**Charcoal grill cart: product brief**

**Who and why**
- Households that cook outdoors for six to ten people on a terrace.
- They want one wheeled unit: a lidded charcoal grill, work surfaces and a cupboard.

**Cooking**
- Cooking surface of at least 650 × 430 mm, 800 to 1,050 mm above the ground, carrying 12 kg of food.
- Heat at the food is set in at least three repeatable steps, with one hand, at 60 N or less.
- Holds 4 kg of charcoal. Fuel is added and ash cleared without lifting the food off.
- Keeps 1.5 kg of cooked food warm.
- The lid stays open by itself.
- Controls and handles used during cooking can be held with a bare hand.

**Working and storing**
- A work surface on each side, carrying 10 kg anywhere on it.
- A closed cupboard with room for 600 × 400 × 400 mm, carrying a 10 kg charcoal bag.

**Size and moving**
- At most 1,650 mm wide in use and 1,100 mm when put away.
- Rolls over paving and through a 900 mm garden gate with the lid shut.
- At most 60 kg empty, so that two people can lift it over a step.
- Stays upright on a 10° slope with the lid open.

**Environment and standard**
- Stands outdoors, in rain, between uses.
- Must pass EN 1860-1 for solid-fuel barbecues.

**Volume and cost**
- 20,000 a year.
- Middle of the market: cost matters, but visible surfaces must look good for years.

**Open**
- Processes and suppliers are free.

The designer's answer:

**What the brief loads and limits**

Three demands shape the cart. The heat must change under a full load of food, the fire must sit above a cupboard that people use, and the width must shrink by a third for storage.

In use the cart carries 4 kg of charcoal, 12 kg of food, 1.5 kg kept warm, 20 kg on the work surfaces and 10 kg in the cupboard. With 63 kg of its own that is about 110 kg. Four castors rated at 40 kg each take 160 kg together, but on uneven paving two diagonally opposite ones may carry nearly all of it, about 110 / 2 = 55 kg each. That is over their rating. I size the fire's support for 4.5 kg of fuel.

**Move the fire, not the food**

Air control alone is slow and hard to repeat, so I change the distance between fire and food. Lifting the grates would mean about 10 kg of iron plus 12 kg of food. At a lever ratio of 2 that is 22 × 9.81 / 2 = 108 N, well over the limit. The fire tray, its cradle and 4.5 kg of fuel come to about 8.4 kg.

A tray fixed to one pair of arms would tilt by the 10° that the arms turn, which is 71 mm over its 410 mm depth. Two pairs of parallel arms, 330 mm long on shafts 60 mm apart, keep it level. The tray lies loose in the cradle and lifts out once the grates are off, best from the top notch, where its hand slots lie between the arms.

The lever's knob is 668 mm from the lower shaft, so the ratio is 668/330 = 2.0. The hand needs 8.4 × 9.81 / 2.0 = 41 N, and about 47 N with the weight of arms and lever, before friction. The lever is 12 mm S355 rod. At 60 N, with 526 mm free beyond its mount, it sees 60 × 526 / 170 mm³ = 186 MPa.

The lever drives only the right side, so the lower shaft must carry the left half in torsion. A 20 × 2 mm tube lets the left arm drop 3.7 mm if it works alone. A solid 12 mm rod of the same weight would let it drop 17 mm.

**Three notches held by weight**

The lever passes through an upright gate in the front panel. It swings 18 mm sideways into a notch, and the tray's weight holds it there. The upper two notches have lips 3.5 mm high. At the lowest the lever lies on the gate's foot, so it needs none. A ratchet would put a pawl and spring near the fire.

The tray floor then stands about 177, 149 or 120 mm below the grates, a stroke of 57 mm.

**Fuel in, air through, ash out**

A door in the front panel, 468 × 93 mm, drops forward. Behind it a chute falls at 24° to the tray's low front wall when the tray is in its lowest notch. The tray clears the chute by about 11 mm.

The door carries twelve air slots, 1,920 mm² in all, and a slide with matching slots. The pitch is 25.5 mm and the slots are 11 mm wide, so 12.5 mm of travel shuts them with at least 1.5 mm of overlap. A swinging cap throttles the chimney.

Sloping deflectors steer ash and fat into a drawer that pulls right out. Its pan is drawn in one piece, so there is no seam to leak. A galvanised sheet about 26 mm below the pan roofs the cupboard and catches embers while the drawer is out.

**A lid that rests past its balance**

Gas springs would suffer in the heat. Instead the hinges let the lid open to 100°. Its centre of mass lies about 28° above the hinge line when shut, so it balances near 62° and leans on the stops nearly 40° beyond.

The warming rack hangs from the lid at the rear and from two wire stays at the front. Opening the lid draws it back, clear of the grates.

**Shelves that fold without a latch**

Fixed shelves would leave the cart 1,492 mm wide in storage. A hinge with a strut adds a part that can be left unlocked. Each shelf hangs on two pins at each side: an upright slot on the upper pin and a notch over the lower. Lifted 32 mm, it swings down, and the width falls to 976 mm.

With 10 kg at the outer edge, 98 N × 305 mm = 30 Nm. Over pins 57 mm apart that is 525 N, and with the load at a corner one side takes nearly all of it. On an 8 mm pin and a 1 mm apron this presses with 66 MPa.

**Materials and processes at 20,000 a year**

- **Sheet parts** are blanked and pierced in dies and folded; small brackets run in progressive dies. This asks for one thickness per piece, bend radii of at least that thickness, and corner gaps.
- **Firebox front and ends, shelves and ledge** are brushed 430 stainless, 1 mm. The tray is the same steel, bare, because paint would burn off at about 650 °C.
- **Cabinet sheet** is DC01, 0.6 to 1 mm. Base and doors are powder coated; parts nearer the fire take heat-resistant paint.
- **The lid** is a folded 0.8 mm shell with pressed ends, spot welded and then enamelled.
- **Legs, shafts, chimney and handle bars** are sawn from stock tube.
- **Grates** are green-sand cast iron, enamelled, with draft and rounded gaps.
- **Handle posts** are die-cast aluminium, nickel plated.
- **The lifter's grip** is a pair of phenolic mouldings, riveted on.

Castors, magnets, knobs, thermometer and standard fasteners are bought.

**Order of assembly**

1. Screw the legs to the base; fit castors, panels, brace, back panel and heat shield.
2. Hang the cupboard doors and fit the drawer rails.
3. Build the firebox as a unit with chute, deflectors, shelf brackets, fuel door, lift and lever, then screw it to the legs.
4. Pin on the finished lid; add the rack and its stays.
5. Hang the shelves, slide in the drawer, and lay in tray and grates.

**Check against the brief**

- **Cooking surface:** met, 757 × 488 mm against 650 × 430, at 918 mm, within 800 to 1,050. 12 kg spread over one grate gives about 6 MPa in its twelve bars, 9 mm deep, and 6 × (9/6)² = 14 MPa if they are thinned to 6 mm, still little for cast iron; the sheet rails that carry it are to be tested. Each grate's lifting eye leaves a half-round opening of 24 mm radius, so small food stays off that spot.
- **Heat steps:** three, met. Effort is 47 N before friction; with friction it is to be tested. The change in heat is to be tested.
- **Fuel and ash:** 4 kg of briquettes at about 0.5 kg/l is 8 l, or 34 mm deep on average in the tray. Lump charcoal at about 0.25 kg/l is 16 l, or 68 mm, and would stand above walls of 40 mm. The front wall is only 24 mm high, for the chute, so the fuel must be banked toward the rear. Rising at 30° it reaches 73 mm after 85 mm and lies level behind, on average 73 − 49 × 85 / (2 × 408) = 68 mm deep. The rear and side walls are therefore 80 mm high; whether the fuel stays banked is to be tested. The hand slots, 54 to 72 mm up, lie below its level and can let small pieces out, so they must be covered or moved. The side walls pass the ends of the cradle's pivot screws by only 291 − 288 = 3 mm and the cradle's horns by 1.5 mm, while the tray grows about 2 mm a side at 650 °C. Horns and screws must give it more room, and the fit is to be tested hot. Feeding and clearing need no food moved. Whether charcoal slides freely at 24° is to be tested.
- **Warm food:** to be tested with 1.5 kg, as the rack's 5 mm rods span about 750 mm and will sag. It slopes 3 to 6° forward, and round food would roll off an open front, so its wires turn up 15 mm there too, with their cut ends ground smooth.
- **Lid stays open:** met, nearly 40° past its balance, of which a 10° slope takes only 10°.
- **Bare-hand grips:** to be tested. Bare steel at the chimney cap's tab and the grate lifter would need a glove. The tab therefore carries a knob on a 30 mm stem, about 40 mm outside the chimney and on the side away from the opening, and the lifter has a phenolic grip 92 mm long. With the lid open the knob's weight can swing the cap round; whether the cap's spring holds it is to be tested. Knobs are phenolic, and mica washers separate the lid and drawer handle posts from hot sheet; their temperatures are to be tested.
- **Shelves:** to be tested with 10 kg at an outer corner; pins and aprons hold on paper, with 66 MPa at the pins and 98 × 173 / (35² / 6) = 83 MPa where the apron narrows to 35 mm, as 430 yields above 200 MPa. A shelf let go just short of its notch can perch on the lower pin. The apron's edge must be reshaped so that the shelf either drops home or swings down, while the notch flank that bears on the pin stays upright; to be tested with dry pins.
- **Cupboard:** room for 600 × 400 × 400 mm met, 700 mm between the legs, about 500 mm deep, 452 mm high at the opening. The flat floor will dish under the bag; to be tested.
- **Width:** met, 1,492 mm in use against 1,650 and 976 mm folded against 1,100.
- **Gate:** met as drawn, rolled through sideways; the depth is at most 785 mm from lever knob to hinges. The rear castors, once moved back, must add less than 900 − 785 = 115 mm, to be checked once their place is fixed.
- **Paving:** the castors' wheels are only 50 mm across; larger castors with a higher rating must be chosen and tested.
- **Mass:** missed, 62.8 kg against 60. Shield, deflectors and chute cost most of the excess, and I keep them to protect the cupboard and guide the fuel. The grates must be cast thinner. Each millimetre saves about 1.2 kg, so they must lose at least 2.8 / 1.2 = 2.3 mm, and more for what the new castors, the rear ones' mounts and the drawer stop add. How thinner grates lie steady on their rails is to be worked out; they will store less heat.
- **Slope:** estimated at 12.9° with the lid open; to be tested. About 70 N pushed backward on the open lid's handle can lift the front castors if the rear ones are blocked, so the cart is moved with the lid shut. The rear castors must stand further back, at some cost in depth; how far is to be worked out and tested with food on the rack and at the rear of the grates, which lowers the angle.
- **EN 1860-1 and weathering:** to be tested. Good looks for years aren't shown: brushed 430 can rust in spots outdoors, so its grade or finish must be settled.
- **Cost:** not costed; this must be done before release.

Two more trade-offs remain. The lever gate and the gaps round the fuel door stay open, so vent and cap turn the fire down but do not put it out. The drawer has no out-stop, because it must come right out for emptying. It must get one that lets go when the front is lifted; the catch, and the room to lift it free under the deflectors, are to be worked out.

**Open points**

The model below lacks these changes.

- Release waits for the castors, shelf aprons and drawer stop, as people can be hurt.
- It waits for thinner grates too, as the cart is too heavy for the brief without them.

design.py (build123d, millimetres) builds the pieces and their assembly, and ends with product, the parts list, where each made piece names the folder of its shop programs. Its other words: bodies: what moves as one, the first standing still; joins: how the copies of a body hold; joints: a tree, each at 0 in the pose drawn; after: joints that move first; holds_by: the pair that keeps a setting, or hand, or load; stops: copies that meet at the end of a range; loops: pins that close a linkage; rolls: how it runs on the floor; order: each copy with the way it comes from, and how far; show: about six seconds of the product at work; comes_out: pulls right out; along: threaded on before the wire is fixed; bends: pressed aside as the other moves; carries: the load of its use; yearly: how many are made in a year; spec: the ratings, loads, sizes and flows of such a product; turn: leaves its place by turning. Part 1 of 3:

FILE: design.py
"""Charcoal grill on a cabinet cart, with a lever-raised fire tray and two folding shelves."""
from itertools import pairwise
from math import acos, asin, atan2, degrees, hypot, sqrt

from build123d import *


SIDES = (-1, 1)
CORNERS = [(sx, sy) for sy in SIDES for sx in SIDES]
X, Y, Z = Vector(1, 0, 0), Vector(0, 1, 0), Vector(0, 0, 1)
ON_FLOOR = (Align.CENTER, Align.CENTER, Align.MIN)

# Sheet gauges
LIGHT, THIN, SHEET, STOUT, PLATE, BAR = 0.6, 0.8, 1.0, 1.5, 2.0, 3.0
# Holes for M5 rivet nuts, M5 and M6 screws, and the shoulder screws
NUT_HOLE, M5_HOLE, M6_HOLE, SEAT_HOLE, PIVOT_HOLE = 7, 5.5, 6.6, 6.2, 8.4
SHOULDER_D, SHOULDER, SHOULDER_THREAD, PIN_HEAD_D, PIN_HEAD, PEG_D, PEG = 8, 3.5, 11, 13, 3, 10, 16

# Cart
WHEEL_D, WHEEL_W, CASTOR_H, TRAIL, INSERT_LIP = 50, 20, 68, 24, 4  # castors
HALF_W, HALF_D, FOOT, LEG_TOP = 390, 260, CASTOR_H + INSERT_LIP, 752
LEG, LEG_WALL = 40, 1.2
BAY_X, BAY_Y = HALF_W - LEG, HALF_D - LEG
LEG_X, LEG_Y = HALF_W - LEG / 2, HALF_D - LEG / 2
BASE_TOP, BRACE_TOP, TRACK, RAIL_TOP = 142, 640, 647, 740
BASE_SCREWS, BRACE_SCREWS, SIDE_SCREWS, BOX_SCREWS, RAIL_SCREW = (100, 126), (605, 625), (210, 670), (715, 738), 720
INNER_SCREW_Y, BACK_FOOT_X, PANEL_DEPTH, PANEL_TOP = 230, 250, LEG - 0.5, RAIL_TOP - 5
SHIELD_X, SHIELD_Z, SHIELD_H, SHIELD_T, SHIELD_BOLT = 344, 620, 20, 0.5, (250, 630)
DOOR_W, DOOR_X, DOOR_Z, DOOR_TOP, DOOR_DEPTH, DOOR_PIVOT = 345, 174, BASE_TOP + 1.6, 637, 16, 9
DOOR_PIN_X, DOOR_PIN_Y = DOOR_X + DOOR_W / 2 - DOOR_PIVOT, DOOR_PIVOT - HALF_D
MAGNET_D, MAGNET_H, MAGNET_X, MAGNET_Z = 16, 20, 30, 606
DRAWER_W, DRAWER_D, DRAWER_H, DRAWER_FRONT_H = 695, 516, 55, 64
PAN_RIM, PAN_CORNER, PAN_R, BEAD_L, BEAD_R, BEAD_H, BEAD_PITCH = 8, 20, 3, 560, 20, 2, 120
PAN_W, PAN_D = DRAWER_W - 2 * PAN_RIM, DRAWER_D - PAN_RIM
DRAWER_TOP = TRACK - SHEET + DRAWER_FRONT_H
DRAWER_FRONT_Z, BRACE_Y = DRAWER_TOP - DRAWER_FRONT_H / 2, THIN + MAGNET_H - HALF_D

# Handles
HANDLE_D, HANDLE_SPAN, LID_SPAN, STANDOFF, DOOR_HANDLE_Z, DRAWER_HANDLE_Z = 16, 240, 580, 45, 545, 675
POST_HEEL, POST_TOE, POST_T, POST_HEAD_D, POST_FACE, POST_SOCKET = 19.5, 7.5, 12, 21, 8.5, 7.5
POST_BORE, PAD_T = 18, 1.5  # clear bore below the thread; mica under the posts of lid and drawer
BAR_HOLE = 6.1  # the posts' screws run on into the bar and pin it

# Firebox
RIM, RIM_X, END_Y, END_FOOT, LAP_Y = 930, 422, 256, 700, 230
FRONT, RAIL_T = -333, STOUT
LEDGE_X, LEDGE_FRONT, BAND = 400, -337, 48
BADGE_W, BADGE_H, BADGE_Z, BADGE_RIVETS = 132, 38, 904, (122, 28)
GRATE_TOP, GRATE_T, GRATE_D, GRATE_PITCH, BARS, BAR_PITCH, BAR_W, RING_R = 918, 9, 488, 253, 12, 22, 9, 31
SEAT, WEB_Y, GRATE_STOP = GRATE_TOP - GRATE_T, 248, 380
WALL_RIB, DEFLECTOR_TOP, DEFLECTOR_REACH = 30, 802, 48
CHUTE_W, CHUTE_CREST, CHUTE_LIP = 560, (-302, 784), (-236, 755)
LIFTER_AT, LIFTER_T, LIFTER_H = (62, -288), 5, 21
GRIP_X, GRIP_L, GRIP_T, GRIP_RIVET, GRIP_HOLE = 94, 92, 8, 30, 4.2  # the lifter's grip

# Fuel door and vent
FUEL_W, FUEL_H, FUEL_Z, FUEL_DEPTH, FUEL_GAP, FUEL_PIVOT = 468, 93, 823.5, 26, 1.5, 12
FUEL_PIN_DZ, FUEL_KERB = FUEL_H / 2 - FUEL_PIVOT, 6
VENTS, VENT_PITCH, VENT_W, VENT_FOOT, VENT_LOW, VENT_STEP = 12, 25.5, 11, 800, 8, 3
VENT_TRAVEL, KNOB_Z, STUD_X, STEM, STEM_D = 12.5, 843, 90, 30, 10
COLLAR_D, COLLAR_H = M5_HOLE + STOUT, SHEET + 0.3  # on the slide, through the door
STUD_FLANGE, WIDE_WASHER = 6.5, 1.2  # ISO 13918 stud and ISO 7093 washer
VENT_SPRING, VENT_SPRING_D, VENT_SPRING_WIRE = 8, 7.5, 0.8
CATCH_T, CATCH_W, CATCH_NOSE, CATCH_DIP, CATCH_RIVET_X, CATCH_RIVET_Z = 0.3, 40, 18.5, 3, 12, 906

# Gate and lever
LEVER_X, LEVER_D, GATE_W, GATE_X, GATE_LOW, NOTCHES, LIP, BALL_D, BALL_Y = 318, 12, 14, 336, 773, (821, 869), 3.5, 45, -449
# Parallel-arm lift; the arms point a little below the lever, and carry a cradle in which the tray lies loose
SHAFT_Y, SHAFT_Z, SHAFT_GAP, SHAFT_D, SHAFT_WALL = 215, 822, 60, 20, 2
ARM, ARM_ROOT, ARM_TIP, ARM_HOLE, DROOP = 330, 17, 11, 8.3, 3
TRAY_X, TRAY_D, TRAY_H, TRAY_FRONT_H, TRAY_DROP, TRAY_BACK = 288, 410, 80, 24, 44, 95
TRAY_HOLES, TRAY_PITCH, TRAY_HOLE = (14, 10), 42, 10
HANGER_X, CRADLE_Y, CRADLE_H, HORN = 300, 3 * TRAY_PITCH, 22, 20
RIB_L, RIB_W, RIB_R, RIB_H = 196, 8, 3, 2.5
TRAY_RIBS = [((2 * i - 5) * TRAY_PITCH, (-1) ** i * (CRADLE_Y - BAR - RIB_H - RIB_L / 2)) for i in range(6)]
ARM_X = HANGER_X + PLATE + 0.3
EAR_X = ARM_X + BAR + 1.2  # room for the shafts to grow when hot
LEVER_PIN, LEVER_TAIL, CLEVIS_L, CLEVIS_GAP, LEVER_HOLE, LEVER_THREAD = 34, 12, 120, LEVER_D + 0.6, 5.2, 21
LEVER_L = SHAFT_Y - BALL_Y - LEVER_PIN + 6

# Lid: the outline of its end about the hinge, shut
HINGE_Y, LID_OPEN, LID_X, LID_BACK, LID_FRONT, LID_H, LID_R = 280, 100, 400, -15, -545, 240, 50
LID_SLOPE, LID_BROW, LID_CHAMFER, LID_RIM, LID_SIDE_RIM, LID_END_R = 170, 100, 80, 20, 12, 2.4
LID_OUTLINE = [(LID_BACK, THIN), (LID_BACK, LID_H - LID_CHAMFER), (LID_BACK - LID_CHAMFER, LID_H),
               (LID_FRONT + LID_SLOPE, LID_H), (LID_FRONT, LID_BROW), (LID_FRONT, THIN)]
LID_RADII = [3 * THIN, *[LID_R] * 4, 3 * THIN]
SLOPE = Plane((0, LID_FRONT, LID_BROW), x_dir=X, z_dir=(0, LID_BROW - LID_H, LID_SLOPE))
LID_HANDLE, GAUGE = 46, 133  # up the front face, and up the slope
BUMPERS, BUMPER_D, BUMPER_H, BUMPER_HOLE = [(s * 365, LID_FRONT + LID_RIM / 2) for s in SIDES], 10, 2.5, 5
HINGE_X, HINGE_W, HINGE_PIN_D, LOWER_BOLTS, UPPER_BOLTS = 368, 36, 6, (-150, -38), (30, 111)
LEAF_END = 15  # past the far bolt
CHIMNEY_AT, CHIMNEY_D, CHIMNEY_H, FLANGE = (-280, -194), 70, 120, (104, 140)
FLANGE_BOLTS, CAP_PIVOT, CAP_SPRING = [(0, -56), (-38, 56), (38, 56)], 47, 12
CAP_TAB, CAP_KNOB_Z = CAP_PIVOT + CHIMNEY_D / 2 + 10, 10  # the tab's outer face, and the knob's height on it

# Warming rack: its rear rod in the lid, and the stays' pivot in the firebox
RACK_IN_LID, STAY_AT, RACK_D, STAY_L = (-108, 133), (110, 922.5), 175, 166
WIRES, WIRE_PITCH, WIRE_D, ROD_D, ROD_X, STAY_D, STAY_X, EYE_X, STAY_HOOK = 35, 21.7, 3, 5, 383, 4, 384, 374, 13
ROD_THREAD, SLEEVE_L, SLEEVE_HOLE, CROSS_D, SET_DOWN = 10, 25, 7.8, 4, 0.3  # welded wires sink into each other
WIRE_Z, RACK_BACK, RACK_FENCE, EYE_R, EYE_ANGLE = (ROD_D + WIRE_D) / 2 - SET_DOWN, 14, 30, 5.3, 270
RACK_NOSE, RACK_LIP = RACK_D + 8, 20  # the lower fence at the front

# Shelves
SHELF_X, SHELF_W, APRON, SHELF_EDGE = 426, 320, 80, 35
PIN_X, UPPER_PIN, PIN_GAP, SHELF_LIFT, PEG_AT = 441, 915, 57, 32, (540, 908)
BRACKET_TOP, BRACKET_H, NOTCH_FLANK = 928, 95, 55
BRACKET_BOLT_Y, BRACKET_BOLTS, BACK_BOLT = 242, (846, 898), 775


# ---- Features shared by the sheet pieces
def fold(plane, corners, t, length, radii=None):
    """Folded sheet, centred on the plane. The corners lie on one face, with the metal to their left."""
    face = [Vector(c) for c in corners]
    left = [(b - a).normalized().rotate(Axis.Z, 90) for a, b in pairwise(face)]
    back = [p + (m + n) * t / (1 + m.dot(n)) for p, m, n in zip(face, left[:1] + left, left + left[-1:])]
    bends = [(r, m.cross(n).Z > 0) for r, (m, n) in zip(radii or [t] * len(left), pairwise(left))]
    near, far = [r + t * outside for r, outside in bends], [r + t * (not outside) for r, outside in bends]
    with BuildSketch(plane.offset(-length / 2)) as section:
        add(rounded(face + back[::-1], [0, *near, 0, 0, *far[::-1], 0]))
    extrude(section.sketch, length, dir=plane.z_dir)


def relief(t):
    """How far a flange stops short of the outside of the next one."""
    return 2.5 * t


def channel(width, height):
    return [(-width / 2, height), (-width / 2, 0), (width / 2, 0), (width / 2, height)]


def pan(width, depth, height, t, low=None):
    """A floor on z = 0 with four flanges folded up; the one at -y may be lower."""
    fold(Plane.XZ, channel(width, height), t, depth - 2 * relief(t))
    fold(Plane.YZ, [(-depth / 2, low or height), *channel(depth, height)[1:]], t, width - 2 * relief(t))


def holes(plane, points, d, reach=None):
    with Locations(*[Location(plane) * Pos(*p) for p in points]):
        Hole(d / 2, reach)


def slot(a, b, width, mode=Mode.ADD):
    a, b = Vector(a), Vector(b)
    SlotCenterPoint((a + b) / 2, b, width, mode=mode)


def rounded(points, radii):
    """A sketch outline with a radius at each corner."""
    with BuildSketch() as outline:
        Polygon(*points, align=None)
        for point, r in zip(points, radii):
            if r:
                fillet(outline.vertices().sort_by_distance(point)[0], r)
    return outline.sketch


def pairs(half, levels):
    return [(s * half, level) for s in SIDES for level in levels]


# ---- Cart
def make_leg(hand):
    """Square tube about its axis; the cabinet lies toward -hand x and +y."""
    with BuildPart() as leg:
        with BuildSketch():
            RectangleRounded(LEG, LEG, 2 * LEG_WALL)
            RectangleRounded(LEG - 2 * LEG_WALL, LEG - 2 * LEG_WALL, LEG_WALL, mode=Mode.SUBTRACT)
        extrude(amount=LEG_TOP - FOOT)
        for point, axis in leg_holes(hand):
            holes(Plane(point, z_dir=axis), [(0, 0)], NUT_HOLE, 2 * LEG_WALL)
    return leg.part


def leg_holes(hand):
    inward, half = -hand * X, LEG / 2
    return ([(inward * half + Z * (z - FOOT), inward) for z in BASE_SCREWS]
            + [(inward * half + Y * (LEG_Y - INNER_SCREW_Y) + Z * (z - FOOT), inward) for z in (*BRACE_SCREWS, RAIL_SCREW)]
            + [(Y * half + Z * (z - FOOT), Y) for z in SIDE_SCREWS]
            + [(-inward * half + Z * (z - FOOT), -inward) for z in BOX_SCREWS])


def make_left_leg():
    return make_leg(-1)


def make_right_leg():
    return make_leg(1)


def make_base():
    """Lies with its flanges down."""
    with BuildPart() as base:
        pan(2 * BAY_X, 2 * HALF_D, BASE_TOP - FOOT, THIN)
        holes(Plane.YZ, pairs(LEG_Y, [BASE_TOP - z for z in BASE_SCREWS]), M5_HOLE)
        holes(Plane.XY, pairs(DOOR_PIN_X, [DOOR_PIN_Y]), PIVOT_HOLE)
        holes(Plane.XY, pairs(BACK_FOOT_X, [LEG_Y]), M6_HOLE)
    return base.part


def make_side_panel():
    """Its top flange closes the gap from the firebox's end to the drawer rail."""
    with BuildPart() as panel:
        pan(2 * BAY_Y, PANEL_TOP - FOOT, PANEL_DEPTH, LIGHT)
        holes(Plane.YZ, [(z - (PANEL_TOP + FOOT) / 2, PANEL_DEPTH - LEG / 2) for z in SIDE_SCREWS], M5_HOLE)
    return panel.part


def make_back_panel():
    height, depth, flange_top = LEG_TOP - BASE_TOP, LEG, BRACE_TOP - BASE_TOP
    with BuildPart() as panel:
        fold(Plane.YZ, [(-12, height), (0, height), (0, 0), (-depth, 0)][::-1], LIGHT, 2 * (BAY_X - relief(LIGHT)))
        fold(Plane.XY.offset(flange_top / 2), [(BAY_X, -depth), (BAY_X, 0), (-BAY_X, 0), (-BAY_X, -depth)], LIGHT, flange_top - 2 * relief(LIGHT))
        holes(Plane.YZ, [(INNER_SCREW_Y - HALF_D, z - BASE_TOP) for z in BRACE_SCREWS], M5_HOLE)
        holes(Plane.XY, pairs(BACK_FOOT_X, [LEG_Y - HALF_D]), M6_HOLE, 2)
        holes(Plane.XZ, pairs(SHIELD_BOLT[0], [SHIELD_BOLT[1] - BASE_TOP]), M5_HOLE)
    return panel.part


def make_brace():
    """An angle over the doors: it carries their upper pivots and the magnets."""
    reach, drop, t = BRACE_Y + HALF_D, 46, SHEET
    with BuildPart() as brace:
        fold(Plane.YZ, [(t, -drop), (t, 0), (-reach, 0)], t, 2 * (BAY_X - relief(t)))
        fold(Plane.XY.offset(-(drop + relief(t)) / 2), channel(2 * BAY_X, -BAY_Y - BRACE_Y), t, drop - relief(t))
        holes(Plane.XY, pairs(DOOR_PIN_X, [DOOR_PIN_Y - BRACE_Y]), PIVOT_HOLE)
        holes(Plane.YZ, [(-INNER_SCREW_Y - BRACE_Y, z - BRACE_TOP) for z in BRACE_SCREWS], M5_HOLE)
        holes(Plane.XZ, pairs(MAGNET_X, [MAGNET_Z - BRACE_TOP]), 4.5)
        holes(Plane.XZ, pairs(SHIELD_BOLT[0], [SHIELD_BOLT[1] - BRACE_TOP]), M5_HOLE)
    return brace.part


SHIELD_FRONT, SHIELD_BACK = BRACE_Y + SHEET, HALF_D - LIGHT


def make_heat_shield():
    """The cupboard's bright roof, an air gap below the ash pan; it catches embers while the drawer is out."""
    with BuildPart() as shield:
        pan(2 * SHIELD_X, SHIELD_BACK - SHIELD_FRONT, SHIELD_H, SHIELD_T)
        holes(Plane.XZ, pairs(SHIELD_BOLT[0], [SHIELD_BOLT[1] - SHIELD_Z]), M5_HOLE)
    return shield.part


def make_drawer_rail():
    """Track below; the ash deflector above also keeps the drawer from tipping."""
    top, track, slope, t = RAIL_TOP - TRACK, 25, 35, SHEET
    with BuildPart() as rail:
        fold(Plane.XZ, [(-track, -t), (0, -t), (0, top - 9)], t, 2 * (HALF_D - DOOR_DEPTH))
        fold(Plane.XZ, [(0, top / 2), (0, top), (-slope, top - slope)], t, 2 * BAY_Y - 4)
        holes(Plane.YZ, pairs(INNER_SCREW_Y, [RAIL_SCREW - TRACK]), M5_HOLE)
    return rail.part


def make_door():
    """Pierced for pivots at both edges, so that it hangs on either side."""
    with BuildPart() as door:
        pan(DOOR_W, DOOR_TOP - DOOR_Z, DOOR_DEPTH, THIN)
        holes(Plane.XZ, pairs(DOOR_W / 2 - DOOR_PIVOT, [DOOR_PIVOT]), SEAT_HOLE)
        holes(Plane.XY, pairs(HANDLE_SPAN / 2, [DOOR_HANDLE_Z - (DOOR_TOP + DOOR_Z) / 2]), M6_HOLE)
    return door.part


ANGLE_HOLE_X = 8.5


def make_pivot_angle():
    """Stiffens a door's flange at its pivot; pierced at both ends, so that it suits any corner."""
    with BuildPart() as angle:
        fold(Plane.YZ, [(0, 25), (0, 0), (DOOR_DEPTH - 1.5, 0)], STOUT, 30)
        holes(Plane.XY, pairs(ANGLE_HOLE_X, [DOOR_PIVOT - THIN]), M6_HOLE)
    return angle.part


def make_drawer_front():
    with BuildPart() as front:
        pan(DRAWER_W + 1, DRAWER_FRONT_H, DOOR_DEPTH, THIN)
        holes(Plane.XY, pairs(HANDLE_SPAN / 2, [DRAWER_HANDLE_Z - DRAWER_FRONT_Z]), M6_HOLE)
    return front.part


def ash_pan_form(skin):
    """All that lies above the pan's underside (skin 0) or above its inside (skin LIGHT)."""
    brim = DRAWER_H - LIGHT + skin
    with BuildPart() as form:
        with BuildSketch(Plane.XY.offset(skin)):
            RectangleRounded(PAN_W - 2 * skin, PAN_D - 2 * skin, PAN_CORNER - skin)
        extrude(amount=DRAWER_H)
        fillet(form.edges().group_by(Axis.Z)[0], PAN_R + LIGHT - skin)
        with Locations((0, 0, brim)):
            Box(PAN_W + 3 * DRAWER_H, PAN_D + 3 * DRAWER_H, 20, align=ON_FLOOR)
        fillet(form.faces().filter_by(Plane.XY).sort_by(Axis.Z)[1].inner_wires()[0].edges(), PAN_R + skin)
        for i in range(4):  # beads against buckling
            bead = Plane.XY.offset(BEAD_H - BEAD_R).shift_origin((0, (i - 1.5) * BEAD_PITCH, BEAD_H - BEAD_R))
            with BuildSketch(bead):
                SlotCenterToCenter(BEAD_L, 2 * (BEAD_R + skin))
                split(bisect_by=Plane.XZ)
            revolve(axis=Axis(bead.origin, X), mode=Mode.SUBTRACT)
    return form.part


def make_ash_pan():
    """Drawn in one piece, so that it holds fat; its rim is cut away where the drawer's front is welded on."""
    with BuildPart() as ash_pan:
        add(ash_pan_form(0))
        add(ash_pan_form(LIGHT), mode=Mode.SUBTRACT)
        with BuildSketch():
            RectangleRounded(DRAWER_W, PAN_D + 2 * PAN_RIM, PAN_CORNER + PAN_RIM)
        extrude(amount=DRAWER_H, mode=Mode.INTERSECT)
        with Locations((0, -PAN_D / 2, DRAWER_H - 2 * PAN_R)):
            Box(DRAWER_W, 2 * (PAN_CORNER + 2), DRAWER_H, align=ON_FLOOR, mode=Mode.SUBTRACT)
        holes(Plane.XZ.offset(PAN_D / 2), pairs(HANDLE_SPAN / 2, [DRAWER_HANDLE_Z - TRACK]), M6_HOLE, 2)
    return ash_pan.part


# ---- Handles
def make_handle_post(cast=False):
    """Stands on z = 0 round its screw; the socket faces +x. As cast, the thread's hole is only cored."""
    r, back = POST_HEAD_D / 2, POST_FACE - 20
    with BuildPart() as post:
        with BuildSketch(Plane.XY.offset(STANDOFF)):
            add(rounded([(back, 0), (POST_FACE, 0), (POST_FACE, r), (back + 0.6, r)], [0, 0, 0, 3]))
        revolve(axis=Axis((0, 0, STANDOFF), X))
        with BuildSketch(Plane.XZ):
            Polygon((-POST_HEEL, -1), (POST_TOE, -1), (POST_TOE - 0.5, STANDOFF), (back + 3.5, STANDOFF), align=None)
        extrude(amount=POST_T / 2, both=True, taper=3)
        split(bisect_by=Plane.XY)
        with BuildSketch(Plane((POST_FACE, 0, STANDOFF), z_dir=-X)):
            Circle(HANDLE_D / 2 + 0.75)
        extrude(amount=POST_FACE + POST_SOCKET, taper=2.4, mode=Mode.SUBTRACT)
        for z, heel, toe, half in ((0, 2.5 - POST_HEEL, -6.2, 3.8), (27, -10.2, -7, 2.9)):  # cored heel
            with BuildSketch(Plane.XY.offset(z)):
                Polygon((heel, -half), (toe, -half), (toe, half), (heel, half), align=None)
        core = loft(mode=Mode.PRIVATE)
        add(core.fillet(1, [e for e in core.edges() if e.length > 20]), mode=Mode.SUBTRACT)
        Cone(3.9, 3.2, POST_BORE, align=ON_FLOOR, mode=Mode.SUBTRACT)
        if cast:
            with Locations((0, 0, POST_BORE)):
                Cone(2.45, 1.85, 15, align=ON_FLOOR, mode=Mode.SUBTRACT)
        else:
            Cylinder(3, STANDOFF, align=ON_FLOOR, mode=Mode.SUBTRACT)
    return post.part

def tube(d, wall, length):
    with BuildPart() as piece:
        with BuildSketch():
            Circle(d / 2)
            Circle(d / 2 - wall, mode=Mode.SUBTRACT)
        extrude(amount=length)
    return piece.part


def bar_length(span):
    return span + 2 * POST_SOCKET - 0.5


def bar_holes(span):
    return [(HANDLE_D / 2, 0, (bar_length(span) + s * span) / 2) for s in SIDES]


def make_handle_bar(span=HANDLE_SPAN):
    with BuildPart() as handle_bar:
        add(tube(HANDLE_D, THIN, bar_length(span)))
        for point in bar_holes(span):
            holes(Plane(point, z_dir=X), [(0, 0)], BAR_HOLE, HANDLE_D / 2)
    return handle_bar.part


def make_lid_bar():
    return make_handle_bar(LID_SPAN)


def make_post_plate():  # spreads a post's foot over the thin sheet
    with BuildPart() as plate:
        with BuildSketch():
            RectangleRounded(60, 56, 8)
            Circle(M6_HOLE / 2, mode=Mode.SUBTRACT)
        extrude(amount=STOUT)
    return plate.part


# ---- Firebox; each wall has its origin at the height of the rim
def make_firebox_end(hand):
    with BuildPart() as end:
        corners = [(0, END_FOOT - RIM), (0, 0), (hand * (RIM_X - HALF_W), 0), (hand * (RIM_X - HALF_W), -14)]
        fold(Plane.XZ, corners[::-hand], SHEET, 2 * END_Y)
        holes(Plane.YZ, pairs(LEG_Y, [z - RIM for z in BOX_SCREWS]), M5_HOLE)
        holes(Plane.YZ, pairs(BRACKET_BOLT_Y, [z - RIM for z in BRACKET_BOLTS]) + [(BRACKET_BOLT_Y, BACK_BOLT - RIM)], M6_HOLE)
        holes(Plane.YZ, [(STAY_AT[0], STAY_AT[1] - RIM)], STAY_D + 0.5, 2)
    return end.part


def make_left_firebox_end():
    return make_firebox_end(-1)


def make_right_firebox_end():
    return make_firebox_end(1)

def make_end_deflector():
    """The firebox's sloping floor at each end: it screens the cart from the fire and sheds fat and ash toward the drawer."""
    reach, drop = DEFLECTOR_REACH, DEFLECTOR_TOP - RAIL_TOP + 5
    with BuildPart() as deflector:
        fold(Plane.XZ, [(3 - reach, 3 - reach), (0, 0), (0, 16)], THIN, 2 * (LAP_Y - 1))
        fold(Plane.XZ, [(-reach, -drop), (-reach, -reach), (-reach / 2, -reach / 2)], THIN, 2 * (BAY_Y - 2))
    return deflector.part


LIFT_BOLTS = [(EAR_X + 18, SHAFT_Z + dz) for dz in (0, SHAFT_GAP)]


def make_firebox_back():
    t, foot, lap = SHEET, LEG_TOP - RIM, HALF_D - LAP_Y
    with BuildPart() as back:
        fold(Plane.YZ, [(-LEG, foot), (0, foot), (0, -RAIL_T)], t, 2 * (HALF_W - relief(t)))
        fold(Plane.XY.offset(foot / 2), [(HALF_W, -lap), (HALF_W, 0), (-HALF_W, 0), (-HALF_W, -lap)], t, -foot - 2 * relief(t))
        holes(Plane.YZ, [(BRACKET_BOLT_Y - HALF_D, z - RIM) for z in (*BRACKET_BOLTS, BACK_BOLT)], M6_HOLE)
        holes(Plane.XZ, pairs(HINGE_X, LOWER_BOLTS) + [(s * x, z - RIM) for s in SIDES for x, z in LIFT_BOLTS], M6_HOLE)
    return back.part


def make_wall_plate():
    """Doubles the back wall under a hinge and a lift bracket, out to the folds."""
    inner, outer, foot, top = EAR_X - 4, HALF_W - relief(SHEET), LEG_TOP - RIM + relief(SHEET), LOWER_BOLTS[1] + 12
    with BuildPart() as plate:
        with BuildSketch(Plane.XZ):
            add(rounded([(inner, foot), (outer, foot), (outer, top), (inner, top)], [4] * 4))
        extrude(amount=PLATE / 2, both=True)
        holes(Plane.XZ, [(HINGE_X, z) for z in LOWER_BOLTS] + [(x, z - RIM) for x, z in LIFT_BOLTS], M6_HOLE)
    return plate.part


def make_front_panel():
    """Its floor stands on the front legs, and between them ends in a lip over the drawer.
    Each lap turns in as a rib, from the leg to the grate rail, which backs the shelf's bracket."""
    t, foot, floor, lap = SHEET, LEG_TOP - RIM, -HALF_D - FRONT, -LAP_Y - FRONT
    rib_foot, rib_top = foot + relief(t), SEAT - RIM - 3
    with BuildPart() as panel:
        fold(Plane.YZ, [(20, -t), (0, -t), (0, foot), (floor + LEG, foot)], t, 2 * (HALF_W - relief(t)))
        with Locations((0, floor - relief(t), foot)):
            Box(2 * BAY_X, 2 * LEG, t, align=(Align.CENTER, Align.MIN, Align.MIN), mode=Mode.SUBTRACT)
        fold(Plane.YZ, [(floor / 2, foot), (floor, foot), (floor, DRAWER_TOP + 1 - RIM)], t, 2 * (BAY_X - relief(t)))
        fold(Plane.XY.offset((foot - t) / 2), channel(2 * HALF_W, lap - relief(t)), t, -foot - t - 2 * relief(t))
        fold(Plane.XY.offset((rib_foot + rib_top) / 2), [(WALL_RIB - HALF_W, lap), *channel(2 * HALF_W, lap), (HALF_W - WALL_RIB, lap)], t, rib_top - rib_foot)
        face = Plane((0, 0, -RIM), x_dir=X, z_dir=-Y)
        with BuildSketch(face):
            with Locations((0, FUEL_Z)):
                RectangleRounded(FUEL_W + 2 * FUEL_GAP, FUEL_H + 2 * FUEL_GAP, 1)
        extrude(amount=-t, mode=Mode.SUBTRACT)
        with BuildSketch(face) as gate:
            slot((GATE_X, GATE_LOW), (GATE_X, NOTCHES[-1] + LIP), GATE_W)
            slot((LEVER_X, GATE_LOW), (GATE_X, GATE_LOW), GATE_W)
            for z in NOTCHES:
                slot((LEVER_X, z + LIP), (GATE_X, z + LIP), GATE_W)
                slot((LEVER_X, z), (LEVER_X, z + LIP), GATE_W)
        extrude(amount=-t, mode=Mode.SUBTRACT)
        holes(face, pairs(CATCH_RIVET_X, [CATCH_RIVET_Z]), 3.1, 2)
        holes(Plane.YZ, [(-BRACKET_BOLT_Y - FRONT, z - RIM) for z in BRACKET_BOLTS], M6_HOLE)
    return panel.part


def make_fuel_chute():
    """Leads fuel from the open door down into the lowered tray."""
    floor, crest = LEG_TOP + SHEET, CHUTE_CREST[0]
    with BuildPart() as chute:
        fold(Plane.YZ, [(crest - 16, floor), (crest, floor), CHUTE_CREST, CHUTE_LIP], THIN, CHUTE_W)
    return chute.part


def make_ledge():
    t, depth = SHEET, -HALF_D - 1 - LEDGE_FRONT
    with BuildPart() as ledge:
        fold(Plane.YZ, [(depth / 2, 0), (0, 0), (0, -BAND)], t, 2 * (LEDGE_X - relief(t)))
        fold(Plane.YZ, [(depth, -12), (depth, 0), (depth / 2, 0)], t, 2 * (HALF_W - 2))
        fold(Plane.XZ.offset(-depth / 2), [(LEDGE_X, -BAND), (LEDGE_X, 0), (-LEDGE_X, 0), (-LEDGE_X, -BAND)], t, depth - 2 * relief(t))
        holes(Plane.XZ, [(sx * BADGE_RIVETS[0] / 2, BADGE_Z - RIM + sy * BADGE_RIVETS[1] / 2) for sx, sy in CORNERS], 2.1, 2)
    return ledge.part


def make_badge():
    with BuildPart() as badge:
        with BuildSketch():
            RectangleRounded(BADGE_W, BADGE_H, 2)
            with GridLocations(*BADGE_RIVETS, 2, 2):
                Circle(1.05, mode=Mode.SUBTRACT)
        extrude(amount=SHEET)
    return badge.part


def make_grate_rail():
    """A step that carries the grates, with a tab at each end, and ears that keep the grates clear of the rack's stays."""
    t, drop, seat, half = RAIL_T, SEAT - RIM, WEB_Y - LAP_Y, HALF_W - SHEET
    ear, ear_w = GRATE_STOP + t, seat - t - relief(t)
    with BuildPart() as rail:
        fold(Plane.YZ, [(HALF_D - WEB_Y, 0), (-t, 0), (-t, drop / 2)], t, 2 * (half - relief(t)))
        fold(Plane.YZ, [(-t, drop / 2), (-t, drop), (-seat, drop)], t, 2 * (ear - relief(t)))
        fold(Plane.XY.offset((drop - t) / 2), [(half, -seat), (half, 0), (-half, 0), (-half, -seat)], t, -drop + t - 2 * relief(t))
        fold(Plane((0, ear_w / 2 - seat, drop - t), x_dir=X, z_dir=-Y), channel(2 * ear, GRATE_T), t, ear_w)
    return rail.part


def make_grate():
    """Twelve bars and four ties, drafted upward, with an eye for the lifter at the front."""
    crown, draft = 7, 8
    bay = (GRATE_D - BAR_W) / 3
    with BuildPart() as grate:
        with BuildSketch():
            RectangleRounded((BARS - 1) * BAR_PITCH + BAR_W, GRATE_D, 6)
        extrude(amount=GRATE_T, taper=draft)
        with BuildSketch(Plane((0, 0, GRATE_T), x_dir=X, z_dir=-Z)) as gaps:
            with GridLocations(BAR_PITCH, bay, BARS - 1, 3):
                Rectangle(BAR_PITCH - crown, bay - crown)
            with Locations((0, 1.5 * bay - crown / 2)):
                Circle(RING_R, mode=Mode.SUBTRACT)
                Circle(RING_R - crown)
                Rectangle(2 * RING_R, RING_R, align=(Align.CENTER, Align.MIN), mode=Mode.SUBTRACT)
            fillet(gaps.vertices(), 3.5)
        extrude(amount=GRATE_T, taper=draft, mode=Mode.SUBTRACT)
        fillet(grate.faces().sort_by(Axis.Z)[-1].edges(), 2)
    return grate.part


def make_lifter():
    """Flat bar on edge: a hooked tip, a cross lug, a straight for the grip's scales and a cranked tail."""
    tip, tail, half = (-24, 0), (152, 0), LIFTER_H / 2
    with BuildPart() as lifter:
        fold(Plane.XY, [(-36, 16), tip, tail, (172, -24)], LIFTER_T, LIFTER_H, [8, 15])
        for s in SIDES:
            with BuildSketch(Plane.XZ):
                add(rounded([(-50, s * 5), (-4, s * 5), (-4, s * 15), (-50, s * 15)], [0, 2.5, 0, 0]))
                add(rounded([(4, s * 15), (4, s * 5), (16, s * 5), (45, s * half), (45, s * 15)], [0, 2.5, 0, 0, 0]))
            extrude(amount=30, both=True, mode=Mode.SUBTRACT)
        holes(Plane.XZ, [(GRIP_X + s * GRIP_RIVET, 0) for s in SIDES], GRIP_HOLE)
    return lifter.part


def make_lifter_scale():
    """One side of the lifter's grip, moulded with draft."""
    with BuildPart() as scale:
        with BuildSketch():
            RectangleRounded(GRIP_L, LIFTER_H - 1, 6)
        extrude(amount=GRIP_T, taper=3)
        fillet(scale.faces().sort_by(Axis.Z)[-1].edges(), 2)
        holes(Plane.XY, pairs(GRIP_RIVET, [0]), GRIP_HOLE)
    return scale.part


# ---- Fuel door; the door and the slide lie face down, about the door's middle
def vent_slots():
    for i in range(VENTS):
        place = i - (VENTS - 1) / 2
        height = VENT_LOW + VENT_STEP * int(abs(place))
        with Locations((place * VENT_PITCH, VENT_FOOT - FUEL_Z + height / 2)):
            RectangleRounded(VENT_W, height, 3.5)


def make_fuel_door():
    with BuildPart() as door:
        pan(FUEL_W, FUEL_H, FUEL_DEPTH, SHEET, FUEL_KERB)
        with BuildSketch():
            vent_slots()
            slot((-VENT_TRAVEL / 2, KNOB_Z - FUEL_Z), (VENT_TRAVEL / 2, KNOB_Z - FUEL_Z), COLLAR_D + 0.5)
        extrude(amount=SHEET, mode=Mode.SUBTRACT)
        with BuildSketch(Plane.XZ.offset(-FUEL_H / 2)):  # window; the catch presses its rear edge and draws the door shut
            with Locations((0, CATCH_NOSE - 0.8)):
                RectangleRounded(CATCH_W + 4, 2 * CATCH_DIP + 1, 1)
        extrude(amount=SHEET, mode=Mode.SUBTRACT)
        holes(Plane.YZ, [(-FUEL_PIN_DZ, FUEL_PIVOT)], SEAT_HOLE)
    return door.part


def make_vent_slide(collar=True):
    """The knob's stem is screwed tight on the collar, just clear of the door, which so takes any push on the knob."""
    level = KNOB_Z - FUEL_Z
    with BuildPart() as slide:
        with BuildSketch():
            RectangleRounded((VENTS + 1.5) * VENT_PITCH, 64, 4)
            for s in SIDES:
                slot((s * STUD_X - VENT_TRAVEL, level), (s * STUD_X, level), STUD_FLANGE + 0.5, Mode.SUBTRACT)
        extrude(amount=STOUT)
        with BuildSketch():
            vent_slots()
        extrude(amount=STOUT, mode=Mode.SUBTRACT)
        if collar:
            with Locations((-VENT_TRAVEL / 2, level, -COLLAR_H)):
                Cylinder(COLLAR_D / 2, COLLAR_H, align=ON_FLOOR)
                Hole(M5_HOLE / 2)
    return slide.part


def make_vent_spring():  # the room that its coils take
    return tube(VENT_SPRING_D, VENT_SPRING_WIRE, VENT_SPRING)


def make_knob_stem():
    return tube(STEM_D, PLATE, STEM)


def make_door_jamb():
    """Foot on the panel, cheek for the pivot, and a stop behind the door."""
    t, back = STOUT, FUEL_DEPTH - SHEET
    with BuildPart() as jamb:
        fold(Plane.XY, [(0, back - relief(t) + t), (0, 0), (22, 0)], t, FUEL_H)
        fold(Plane.XY, [(-11, back), (0, back), (0, back / 2)], t, 24)
        holes(Plane.YZ, [(FUEL_PIVOT - SHEET, s * FUEL_PIN_DZ) for s in SIDES], PIVOT_HOLE)
    return jamb.part


def make_catch():
    """A leaf whose nose drops into the window in the fuel door's top flange."""
    nose, level = CATCH_NOSE - SHEET, CATCH_RIVET_Z - FUEL_Z - FUEL_H / 2
    with BuildPart() as catch:
        fold(Plane.YZ, [(0, level + 7), (0, 3), (nose - 3 - CATCH_DIP, 3), (nose, -CATCH_DIP), (nose + 4 + CATCH_DIP, 4)], CATCH_T, CATCH_W, [2] * 3)
        holes(Plane.XZ, pairs(CATCH_RIVET_X, [level]), 3.1)
    return catch.part


# ---- Lift
def make_lift_bracket():
    with BuildPart() as bracket:
        reach = HALF_D - SHEET - PLATE - SHAFT_Y
        fold(Plane.XY, [(32, 0), (0, 0), (0, -reach - ARM_ROOT)], PLATE, SHAFT_GAP + 2 * ARM_ROOT)
        holes(Plane.YZ, [(-reach, s * SHAFT_GAP / 2) for s in SIDES], SHAFT_D + 0.4)
        holes(Plane.XZ, [(x - EAR_X, z - SHAFT_Z - SHAFT_GAP / 2) for x, z in LIFT_BOLTS], M6_HOLE)
    return bracket.part


SHAFT_X = EAR_X + 8


def make_lift_shaft():
    """A tube, stiff in torsion, as the lever drives only the right side."""
    with BuildPart() as shaft:
        with BuildSketch(Plane.YZ):
            Circle(SHAFT_D / 2)
            Circle(SHAFT_D / 2 - SHAFT_WALL, mode=Mode.SUBTRACT)
        extrude(amount=SHAFT_X, both=True)
    return shaft.part


def make_lift_arm():
    flank = (ARM_ROOT * Y).rotate(Axis.Z, degrees(asin((ARM_ROOT - ARM_TIP) / ARM)))
    root, tip = flank, flank * ARM_TIP / ARM_ROOT - ARM * X
    with BuildPart() as arm:
        with BuildSketch(Plane.YZ):
            with BuildLine():
                ThreePointArc((root.X, -root.Y), (ARM_ROOT, 0), root)
                Line(root, tip)
                ThreePointArc(tip, (-ARM - ARM_TIP, 0), (tip.X, -tip.Y))
                Line((tip.X, -tip.Y), (root.X, -root.Y))
            make_face()
        extrude(amount=BAR / 2, both=True)
        holes(Plane.YZ, [(0, 0)], SHAFT_D + 0.2)
        holes(Plane.YZ, [(-ARM, 0)], ARM_HOLE)
    return arm.part


def make_clevis():
    """Takes the lever's lift at its two ends, and lets it swing sideways on a bolt at the tail, where it is bent least."""
    web, cheek = ARM_X + BAR - LEVER_X, CLEVIS_GAP / 2 + BAR
    with BuildPart() as clevis:
        fold(Plane.XZ.offset(CLEVIS_L / 2 - LEVER_TAIL), [(11, cheek), (web, cheek), (web, -cheek), (11, -cheek)], BAR, CLEVIS_L)
        holes(Plane.XY, [(0, 0)], M5_HOLE)
    return clevis.part


def make_lever():
    with BuildPart() as lever:
        with BuildSketch(Plane.XZ.offset(-LEVER_TAIL)):
            Circle(LEVER_D / 2)
        extrude(amount=LEVER_L + LEVER_TAIL)
        holes(Plane.XY, [(0, 0)], LEVER_HOLE)
    return lever.part


def make_fire_tray(ribs=True):
    """Lifts out by its hand slots. Its ribs drop between the cradle's bars, and its front is low to take fuel from the chute."""
    with BuildPart() as tray:
        pan(2 * TRAY_X, TRAY_D, TRAY_H, SHEET, TRAY_FRONT_H)
        with GridLocations(TRAY_PITCH, TRAY_PITCH, *TRAY_HOLES):
            Hole(TRAY_HOLE / 2)
        with BuildSketch(Plane.YZ):
            slot((-36, TRAY_H - 17), (36, TRAY_H - 17), 18)
        extrude(amount=TRAY_X, both=True, mode=Mode.SUBTRACT)
        for z, mode in ((0, Mode.ADD), (SHEET, Mode.SUBTRACT)) if ribs else ():
            with BuildSketch(Plane.XY.offset(z - RIB_H)):
                with Locations(*TRAY_RIBS):
                    RectangleRounded(RIB_W, RIB_L, RIB_R)
            extrude(amount=RIB_H, taper=-45, mode=mode)
    return tray.part


def make_hanger():
    """A side of the cradle, about its lower pin."""
    foot, waist, top = -TRAY_DROP - CRADLE_H, HORN - TRAY_DROP, SHAFT_GAP + ARM_TIP
    front, back = (TRAY_BACK + s * (CRADLE_Y + 8) for s in SIDES)
    with BuildPart() as hanger:
        with BuildSketch(Plane.YZ):
            add(rounded([(front, foot), (back, foot), (back, waist), (-front, waist), (ARM_TIP, top), (-ARM_TIP, top), (front, waist)], [4, 4, 4, 20, 10, 10, 10]))
        extrude(amount=PLATE / 2, both=True)
        holes(Plane.YZ, [(0, 0), (0, SHAFT_GAP)], SEAT_HOLE)
    return hanger.part


def make_cradle_bar():
    """On edge under the tray; the horns at its ends lead the tray to the middle."""
    seat = TRAY_X + 1.5
    half = [(HANGER_X, -CRADLE_H), (HANGER_X, HORN), (HANGER_X - 5, HORN), (seat, HORN / 3), (seat, 0)]
    with BuildPart() as cradle_bar:
        with BuildSketch(Plane.XZ):
            add(rounded(half + [(-x, z) for x, z in half[::-1]], [1.5] * 10))
        extrude(amount=BAR / 2, both=True)
    return cradle_bar.part


# ---- Lid, drawn shut about its hinge
def make_lid_shell():
    with BuildPart() as shell:
        fold(Plane.YZ, [(LID_BACK - LID_RIM, THIN), *LID_OUTLINE, (LID_FRONT + LID_RIM, THIN)], THIN, 2 * (LID_X - THIN - LID_END_R), LID_RADII)
        back, top = Plane.XZ.offset(-LID_BACK), Plane((*CHIMNEY_AT, LID_H))
        holes(back, pairs(HINGE_X, UPPER_BOLTS), M6_HOLE, 2)
        holes(top, FLANGE_BOLTS, M6_HOLE, 2)
        holes(Plane.XZ.offset(-LID_FRONT), pairs(LID_SPAN / 2, [LID_HANDLE]), M6_HOLE, 2)
        holes(Plane.XY, BUMPERS, BUMPER_HOLE, 2)
        holes(SLOPE, [(0, GAUGE)], 10.5, 2)
        with BuildSketch(top):  # passes the chimney and its lug
            Circle(CHIMNEY_D / 2 + 4)
            with Locations((0, CAP_PIVOT - 4)):
                RectangleRounded(30, 38, 6)
        extrude(amount=-THIN, mode=Mode.SUBTRACT)
        with BuildSketch(back):  # smoke slot
            slot((-160, 130), (160, 130), 10)
        extrude(amount=THIN, mode=Mode.SUBTRACT)
    return shell.part


def lid_outline(grow):
    with BuildSketch(Plane.YZ) as outline:
        add(rounded(LID_OUTLINE, [r + THIN for r in LID_RADII]))
        if grow:
            offset(amount=grow)
    return outline.sketch


def lid_end_form(hand, skin, depth=LID_SIDE_RIM):
    """All that lies within the end's outside (skin 0) or within its inside (skin THIN)."""
    with BuildPart() as form:
        extrude(lid_outline(THIN - skin).moved(Pos(-hand * skin, 0)), depth - skin, dir=-hand * X)
        fillet(form.faces().sort_by(Axis((0, 0, 0), hand * X))[-1].edges(), LID_END_R + THIN - skin)
    return form.part


def make_lid_end(hand):
    """A pressed cap: its flange goes over the shell all round, locates it, and takes the spot welds."""
    with BuildPart() as end:
        add(lid_end_form(hand, 0))
        add(lid_end_form(hand, THIN), mode=Mode.SUBTRACT)
        holes(Plane.YZ, [RACK_IN_LID], SLEEVE_HOLE)
    return end.part


def make_left_lid_end():
    return make_lid_end(-1)


def make_right_lid_end():
    return make_lid_end(1)


CORNER_Z = sum(UPPER_BOLTS) / 2


def make_lid_corner():
    """An angle inside the lid, from fold to fold: it leads the hinge's moment from the thin shell into the end."""
    with BuildPart() as corner:
        fold(Plane.XY, [(0, 22), (0, 0), (50, 0)], PLATE, 2 * (CORNER_Z - 5))
        holes(Plane.XZ, [(LID_X - THIN - HINGE_X, z - CORNER_Z) for z in UPPER_BOLTS], M6_HOLE)
    return corner.part


def hinge_half(web_y, width, outline, radii, bolts):
    """A channel on the wall at web_y, its cheeks cut to the outline, about the hinge's axis."""
    with BuildPart() as half:
        fold(Plane((0, web_y, 0)), channel(width, 60), PLATE, 400)
        with BuildSketch(Plane.YZ):
            add(rounded(outline, radii))
        extrude(amount=width, both=True, mode=Mode.INTERSECT)
        holes(Plane.YZ, [(0, 0)], HINGE_PIN_D + 0.4)
        holes(Plane.XZ, [(0, z) for z in bolts], M6_HOLE)
    return half.part

def make_lower_hinge():
    web, foot = HALF_D - HINGE_Y, LOWER_BOLTS[0] - LEAF_END
    outline = [(web, foot), (web + 12, foot), (10, -18), (10, 10), (-5, 10), (web + 8, -3), (web, -3)]
    return hinge_half(web, HINGE_W, outline, [0, 4, 10, 8, 8, 2, 0], LOWER_BOLTS)


def turned(point, angle):
    return tuple(Vector(point).rotate(Axis.Z, angle))[:2]


def make_upper_hinge():
    """The tails of its cheeks bear on the lower hinge's web when the lid is open."""
    web, top = HALF_D - HINGE_Y + PLATE + 0.05, UPPER_BOLTS[1] + LEAF_END
    tail = [turned(p, LID_OPEN) for p in ((web, -14), (web, -27), (web + 12, -27))]
    outline = [(LID_BACK, top), (LID_BACK, 16), (LID_BACK + 6, 16), (LID_BACK + 6, -9), *tail, (9, 16), (LID_BACK + 12, top)]
    return hinge_half(LID_BACK, HINGE_W - 2 * PLATE - 3, outline, [0, 0, 1.5, 7, 3, 3, 3, 10, 4], UPPER_BOLTS)


HINGE_PIN_L, HINGE_HEAD_D, HINGE_HEAD = HINGE_W + 5, 10, 2
GROOVE_D, GROOVE_W, GROOVE_Z = 5, 0.75, -HINGE_W - 1.55  # for a DIN 6799 clip, size 5


def make_hinge_pin():
    with BuildPart() as pin:
        Cylinder(HINGE_HEAD_D / 2, HINGE_HEAD, align=ON_FLOOR)
        with Locations((0, 0, -HINGE_PIN_L)):
            Cylinder(HINGE_PIN_D / 2, HINGE_PIN_L, align=ON_FLOOR)
        chamfer(pin.edges().sort_by(Axis.Z)[0], 0.5)
        with Locations((0, 0, GROOVE_Z)):
            add(tube(GROOVE_D + 3, 1.5, GROOVE_W), mode=Mode.SUBTRACT)
    return pin.part


def make_chimney():
    return tube(CHIMNEY_D, SHEET, CHIMNEY_H)


def make_chimney_flange():
    with BuildPart() as flange:
        with BuildSketch():
            RectangleRounded(*FLANGE, 4)
            Circle(CHIMNEY_D / 2 - SHEET, mode=Mode.SUBTRACT)
            with Locations(*FLANGE_BOLTS):
                Circle(M6_HOLE / 2, mode=Mode.SUBTRACT)
        extrude(amount=-SHEET)
    return flange.part


def make_cap_lug():
    with BuildPart() as lug:
        with BuildSketch():
            slot((0, 0), (0, -CAP_PIVOT / 2), 24)
            Circle(3, mode=Mode.SUBTRACT)
            with Locations((0, -CAP_PIVOT)):
                Circle(CHIMNEY_D / 2, mode=Mode.SUBTRACT)
        extrude(amount=-PLATE)
    return lug.part


def make_chimney_cap():
    reach = CHIMNEY_D / 2 + 4
    with BuildPart() as cap:
        with BuildSketch():
            slot((0, 0), (0, -CAP_PIVOT), 24)
            with Locations((0, -CAP_PIVOT)):
                Circle(reach)
            Circle(3.2, mode=Mode.SUBTRACT)
        extrude(amount=SHEET)
        fold(Plane.YZ, [(-CAP_TAB, 18), (-CAP_TAB, 0), (-CAP_PIVOT, 0)], SHEET, 20)
        holes(Plane.XZ.offset(CAP_TAB), [(0, CAP_KNOB_Z)], M5_HOLE, 2)
    return cap.part


CAP_SPRING_D, CAP_SPRING_WIRE = 10.4, 1.2


def make_cap_spring():  # the room that its coils take
    return tube(CAP_SPRING_D, CAP_SPRING_WIRE, CAP_SPRING)

# ---- Warming rack, about its rear rod
def wire(path, d):
    with BuildPart() as piece:
        with BuildSketch(Plane(path @ 0, z_dir=path % 0)):
            Circle(d / 2)
        sweep(path=path)
    return piece.part


RACK_WIRE = [(0, -RACK_NOSE, RACK_LIP), (0, -RACK_NOSE, WIRE_Z), (0, RACK_BACK, WIRE_Z), (0, RACK_BACK, RACK_FENCE)]
RACK_WIRE_R, STAY_R = 5, 4
CROSS_X = (WIRES - 1) * WIRE_PITCH / 2 + WIRE_D / 2
CROSS_GAP = (WIRE_D + CROSS_D) / 2 - SET_DOWN


def make_rack_wire():
    return wire(FilletPolyline(*RACK_WIRE, radius=RACK_WIRE_R).wire(), WIRE_D)


def make_cross_wire():
    return wire(Edge.make_line(-CROSS_X * X, CROSS_X * X), CROSS_D)


def make_rack_rod():  # M5 at both ends
    return wire(Edge.make_line(-ROD_X * X, ROD_X * X), ROD_D)


STAY_LEG, JOG = sqrt(STAY_L ** 2 - EYE_R ** 2), STAY_X - EYE_X
STAY_PATH = [(STAY_HOOK, 0, 0), (0, 0, 0), (0, STAY_LEG - 2 * JOG, 0), (-JOG, STAY_LEG - JOG, 0), (-JOG, STAY_LEG, 0)]


def make_stay():
    """A hook along +x, a leg along +y that runs outside the grates and is cranked in behind them, and an eye that curls toward +z."""
    eye = Vector(-JOG, STAY_LEG, EYE_R)
    with BuildLine() as path:
        FilletPolyline(*STAY_PATH, radius=STAY_R)
        ThreePointArc(*[eye + (-EYE_R * Z).rotate(Axis.X, EYE_ANGLE * i / 2) for i in range(3)])
    return wire(path.wire(), STAY_D)


# ---- Shelves
def make_shelf():
    """About the upper pins. Lifted off the lower pins it swings down, and the wide notch takes them.
    The lower notch's inner flank slopes, so that a shelf raised by its outer edge rides up off the pin."""
    t, inner, top = SHEET, SHELF_X - PIN_X, RIM - UPPER_PIN
    outer, foot, edge, r = inner + SHELF_W, top - APRON, top - SHELF_EDGE, PIVOT_HOLE / 2
    with BuildPart() as shelf:
        fold(Plane.YZ.offset(inner + SHELF_W / 2), [(HALF_D, foot), (HALF_D, top), (-HALF_D, top), (-HALF_D, foot)], t, SHELF_W - 2 * relief(t))
        fold(Plane.XZ, [(outer, edge), (outer, top), (inner, top), (inner, 0)], t, 2 * (END_Y - 2))
        with BuildSketch(Plane.XZ) as notches:
            slot((0, 0), (0, -SHELF_LIFT), 2 * r)
            with Locations((0, 1 - PIN_GAP)):
                with BuildSketch(mode=Mode.PRIVATE) as mouth:
                    Polygon((0, 0), (0, -APRON), (-APRON * Y).rotate(Axis.Z, -NOTCH_FLANK), align=None)
                    offset(amount=r)
                add(mouth.sketch)
            with Locations((PIN_GAP, -SHELF_LIFT)):
                Circle(r)
            add(rounded([(PIN_GAP - r, -SHELF_LIFT), (40, foot), (20, foot), (20, foot - 5), (outer, foot - 5), (outer, edge), (132, edge),
                         (112, foot), (PIN_GAP + 7, foot), (PIN_GAP + r, -SHELF_LIFT)], [0, 20, 0, 0, 0, 0, 20, 30, 15, 0]))
        for s in SIDES:
            extrude(notches.sketch.moved(Pos(0, s * HALF_D)), t, both=True, mode=Mode.SUBTRACT)
        holes(Plane.XZ, [(PEG_AT[0] - PIN_X, PEG_AT[1] - UPPER_PIN)], SEAT_HOLE)
        with BuildSketch(Plane.XY.offset(top)):
            with Locations((12, 0)):
                with GridLocations(0, 156, 1, 3):
                    RectangleRounded(15, 98, 6)
        extrude(amount=-t, mode=Mode.SUBTRACT)
    return shelf.part


def make_shelf_bracket(hand=1):
    """About its top edge; the floor lies toward -hand z."""
    reach = PIN_X - HALF_W - SHEET
    with BuildPart() as bracket:
        fold(Plane.XY.offset(-hand * BRACKET_H / 2), [(0, 30), (0, 0), (reach + 14, 0)], PLATE, BRACKET_H)
        for z, r in ((0, 12), (-hand * BRACKET_H, 22)):
            fillet(bracket.edges().filter_by(Axis.Y).sort_by_distance((reach + 14, 0, z))[0], r)
        holes(Plane.XZ, [(reach, hand * (UPPER_PIN - dz - BRACKET_TOP)) for dz in (0, PIN_GAP)], SEAT_HOLE)
        holes(Plane.YZ, [(END_Y + PLATE - BRACKET_BOLT_Y, hand * (z - BRACKET_TOP)) for z in BRACKET_BOLTS], M6_HOLE)
    return bracket.part


def make_opposite_bracket():
    return make_shelf_bracket(-1)


SOCKET_AF, SOCKET_DEPTH = 4, 2.5


def shoulder_pin(d, shoulder):
    """M6 below z = 0, the shoulder and a socket head above."""
    with BuildPart() as pin:
        with BuildSketch(Plane.XZ):
            add(rounded(shoulder_profile(d, shoulder, 3), [0] * 7 + [1, 0]))
        revolve(axis=Axis.Z)
        with BuildSketch(Plane.XY.offset(shoulder + PIN_HEAD)):
            RegularPolygon(SOCKET_AF / 2, 6, major_radius=False)
        extrude(amount=-SOCKET_DEPTH, mode=Mode.SUBTRACT)
    return pin.part


def shoulder_profile(d, shoulder, r):
    tip, top = -SHOULDER_THREAD, shoulder + PIN_HEAD
    return [(0, tip), (r - 0.6, tip), (r, tip + 0.6), (r, 0), (d / 2, 0), (d / 2, shoulder),
            (PIN_HEAD_D / 2, shoulder), (PIN_HEAD_D / 2, top), (0, top)]


def make_shoulder_screw():
    return shoulder_pin(SHOULDER_D, SHOULDER)


def make_tool_peg():
    return shoulder_pin(PEG_D, PEG)


# ---- Bought parts
def screw(d, length, head_d, head_h):
    with BuildPart() as piece:
        Cylinder(head_d / 2, head_h, align=ON_FLOOR)
        fillet(piece.edges().sort_by(Axis.Z)[-1], head_h / 2)
        with Locations((0, 0, -length)):
            Cylinder(d / 2, length, align=ON_FLOOR)
    return piece.part


def nut(d, across, height):
    with BuildPart() as piece:
        with BuildSketch():
            RegularPolygon(across / 2, 6, major_radius=False)
            Circle(d / 2, mode=Mode.SUBTRACT)
        extrude(amount=height)
    return piece.part


def washer(bore, d, t):
    return tube(d, (d - bore) / 2, t)


def rivet(d, grip):
    r, head = 0.875 * d, 0.6 * d
    with BuildPart() as piece:
        with BuildSketch(Plane.XZ):
            with BuildLine():
                Polyline((r, 0), (d / 2, 0), (d / 2, -grip), (r, -grip))
                TangentArc((0, -grip - head), (r, -grip), tangent=(1, 0))
                Line((0, -grip - head), (0, head))
                TangentArc((0, head), (r, 0), tangent=(1, 0))
            make_face()
        revolve(axis=Axis.Z)
    return piece.part


def tapped(body, d, depth):
    """A body on z = 0 with a blind thread from below."""
    return body - Cylinder(d / 2, depth, align=ON_FLOOR)


def rod(d, length):
    return Cylinder(d / 2, length, align=ON_FLOOR)


def ball_knob(d, seat, thread, depth):
    return tapped(split(Pos(0, 0, seat) * Sphere(d / 2), Plane.XY), thread, depth)


def make_rivet_nut():
    return Pos(0, 0, -10) * washer(5, NUT_HOLE, 10) - Pos(0, 0, -3.5) * rod(5.8, 3.5)


def make_weld_nut():  # DIN 928, M6
    return tapped(Box(10, 10, 5, align=ON_FLOOR), 6, 5)
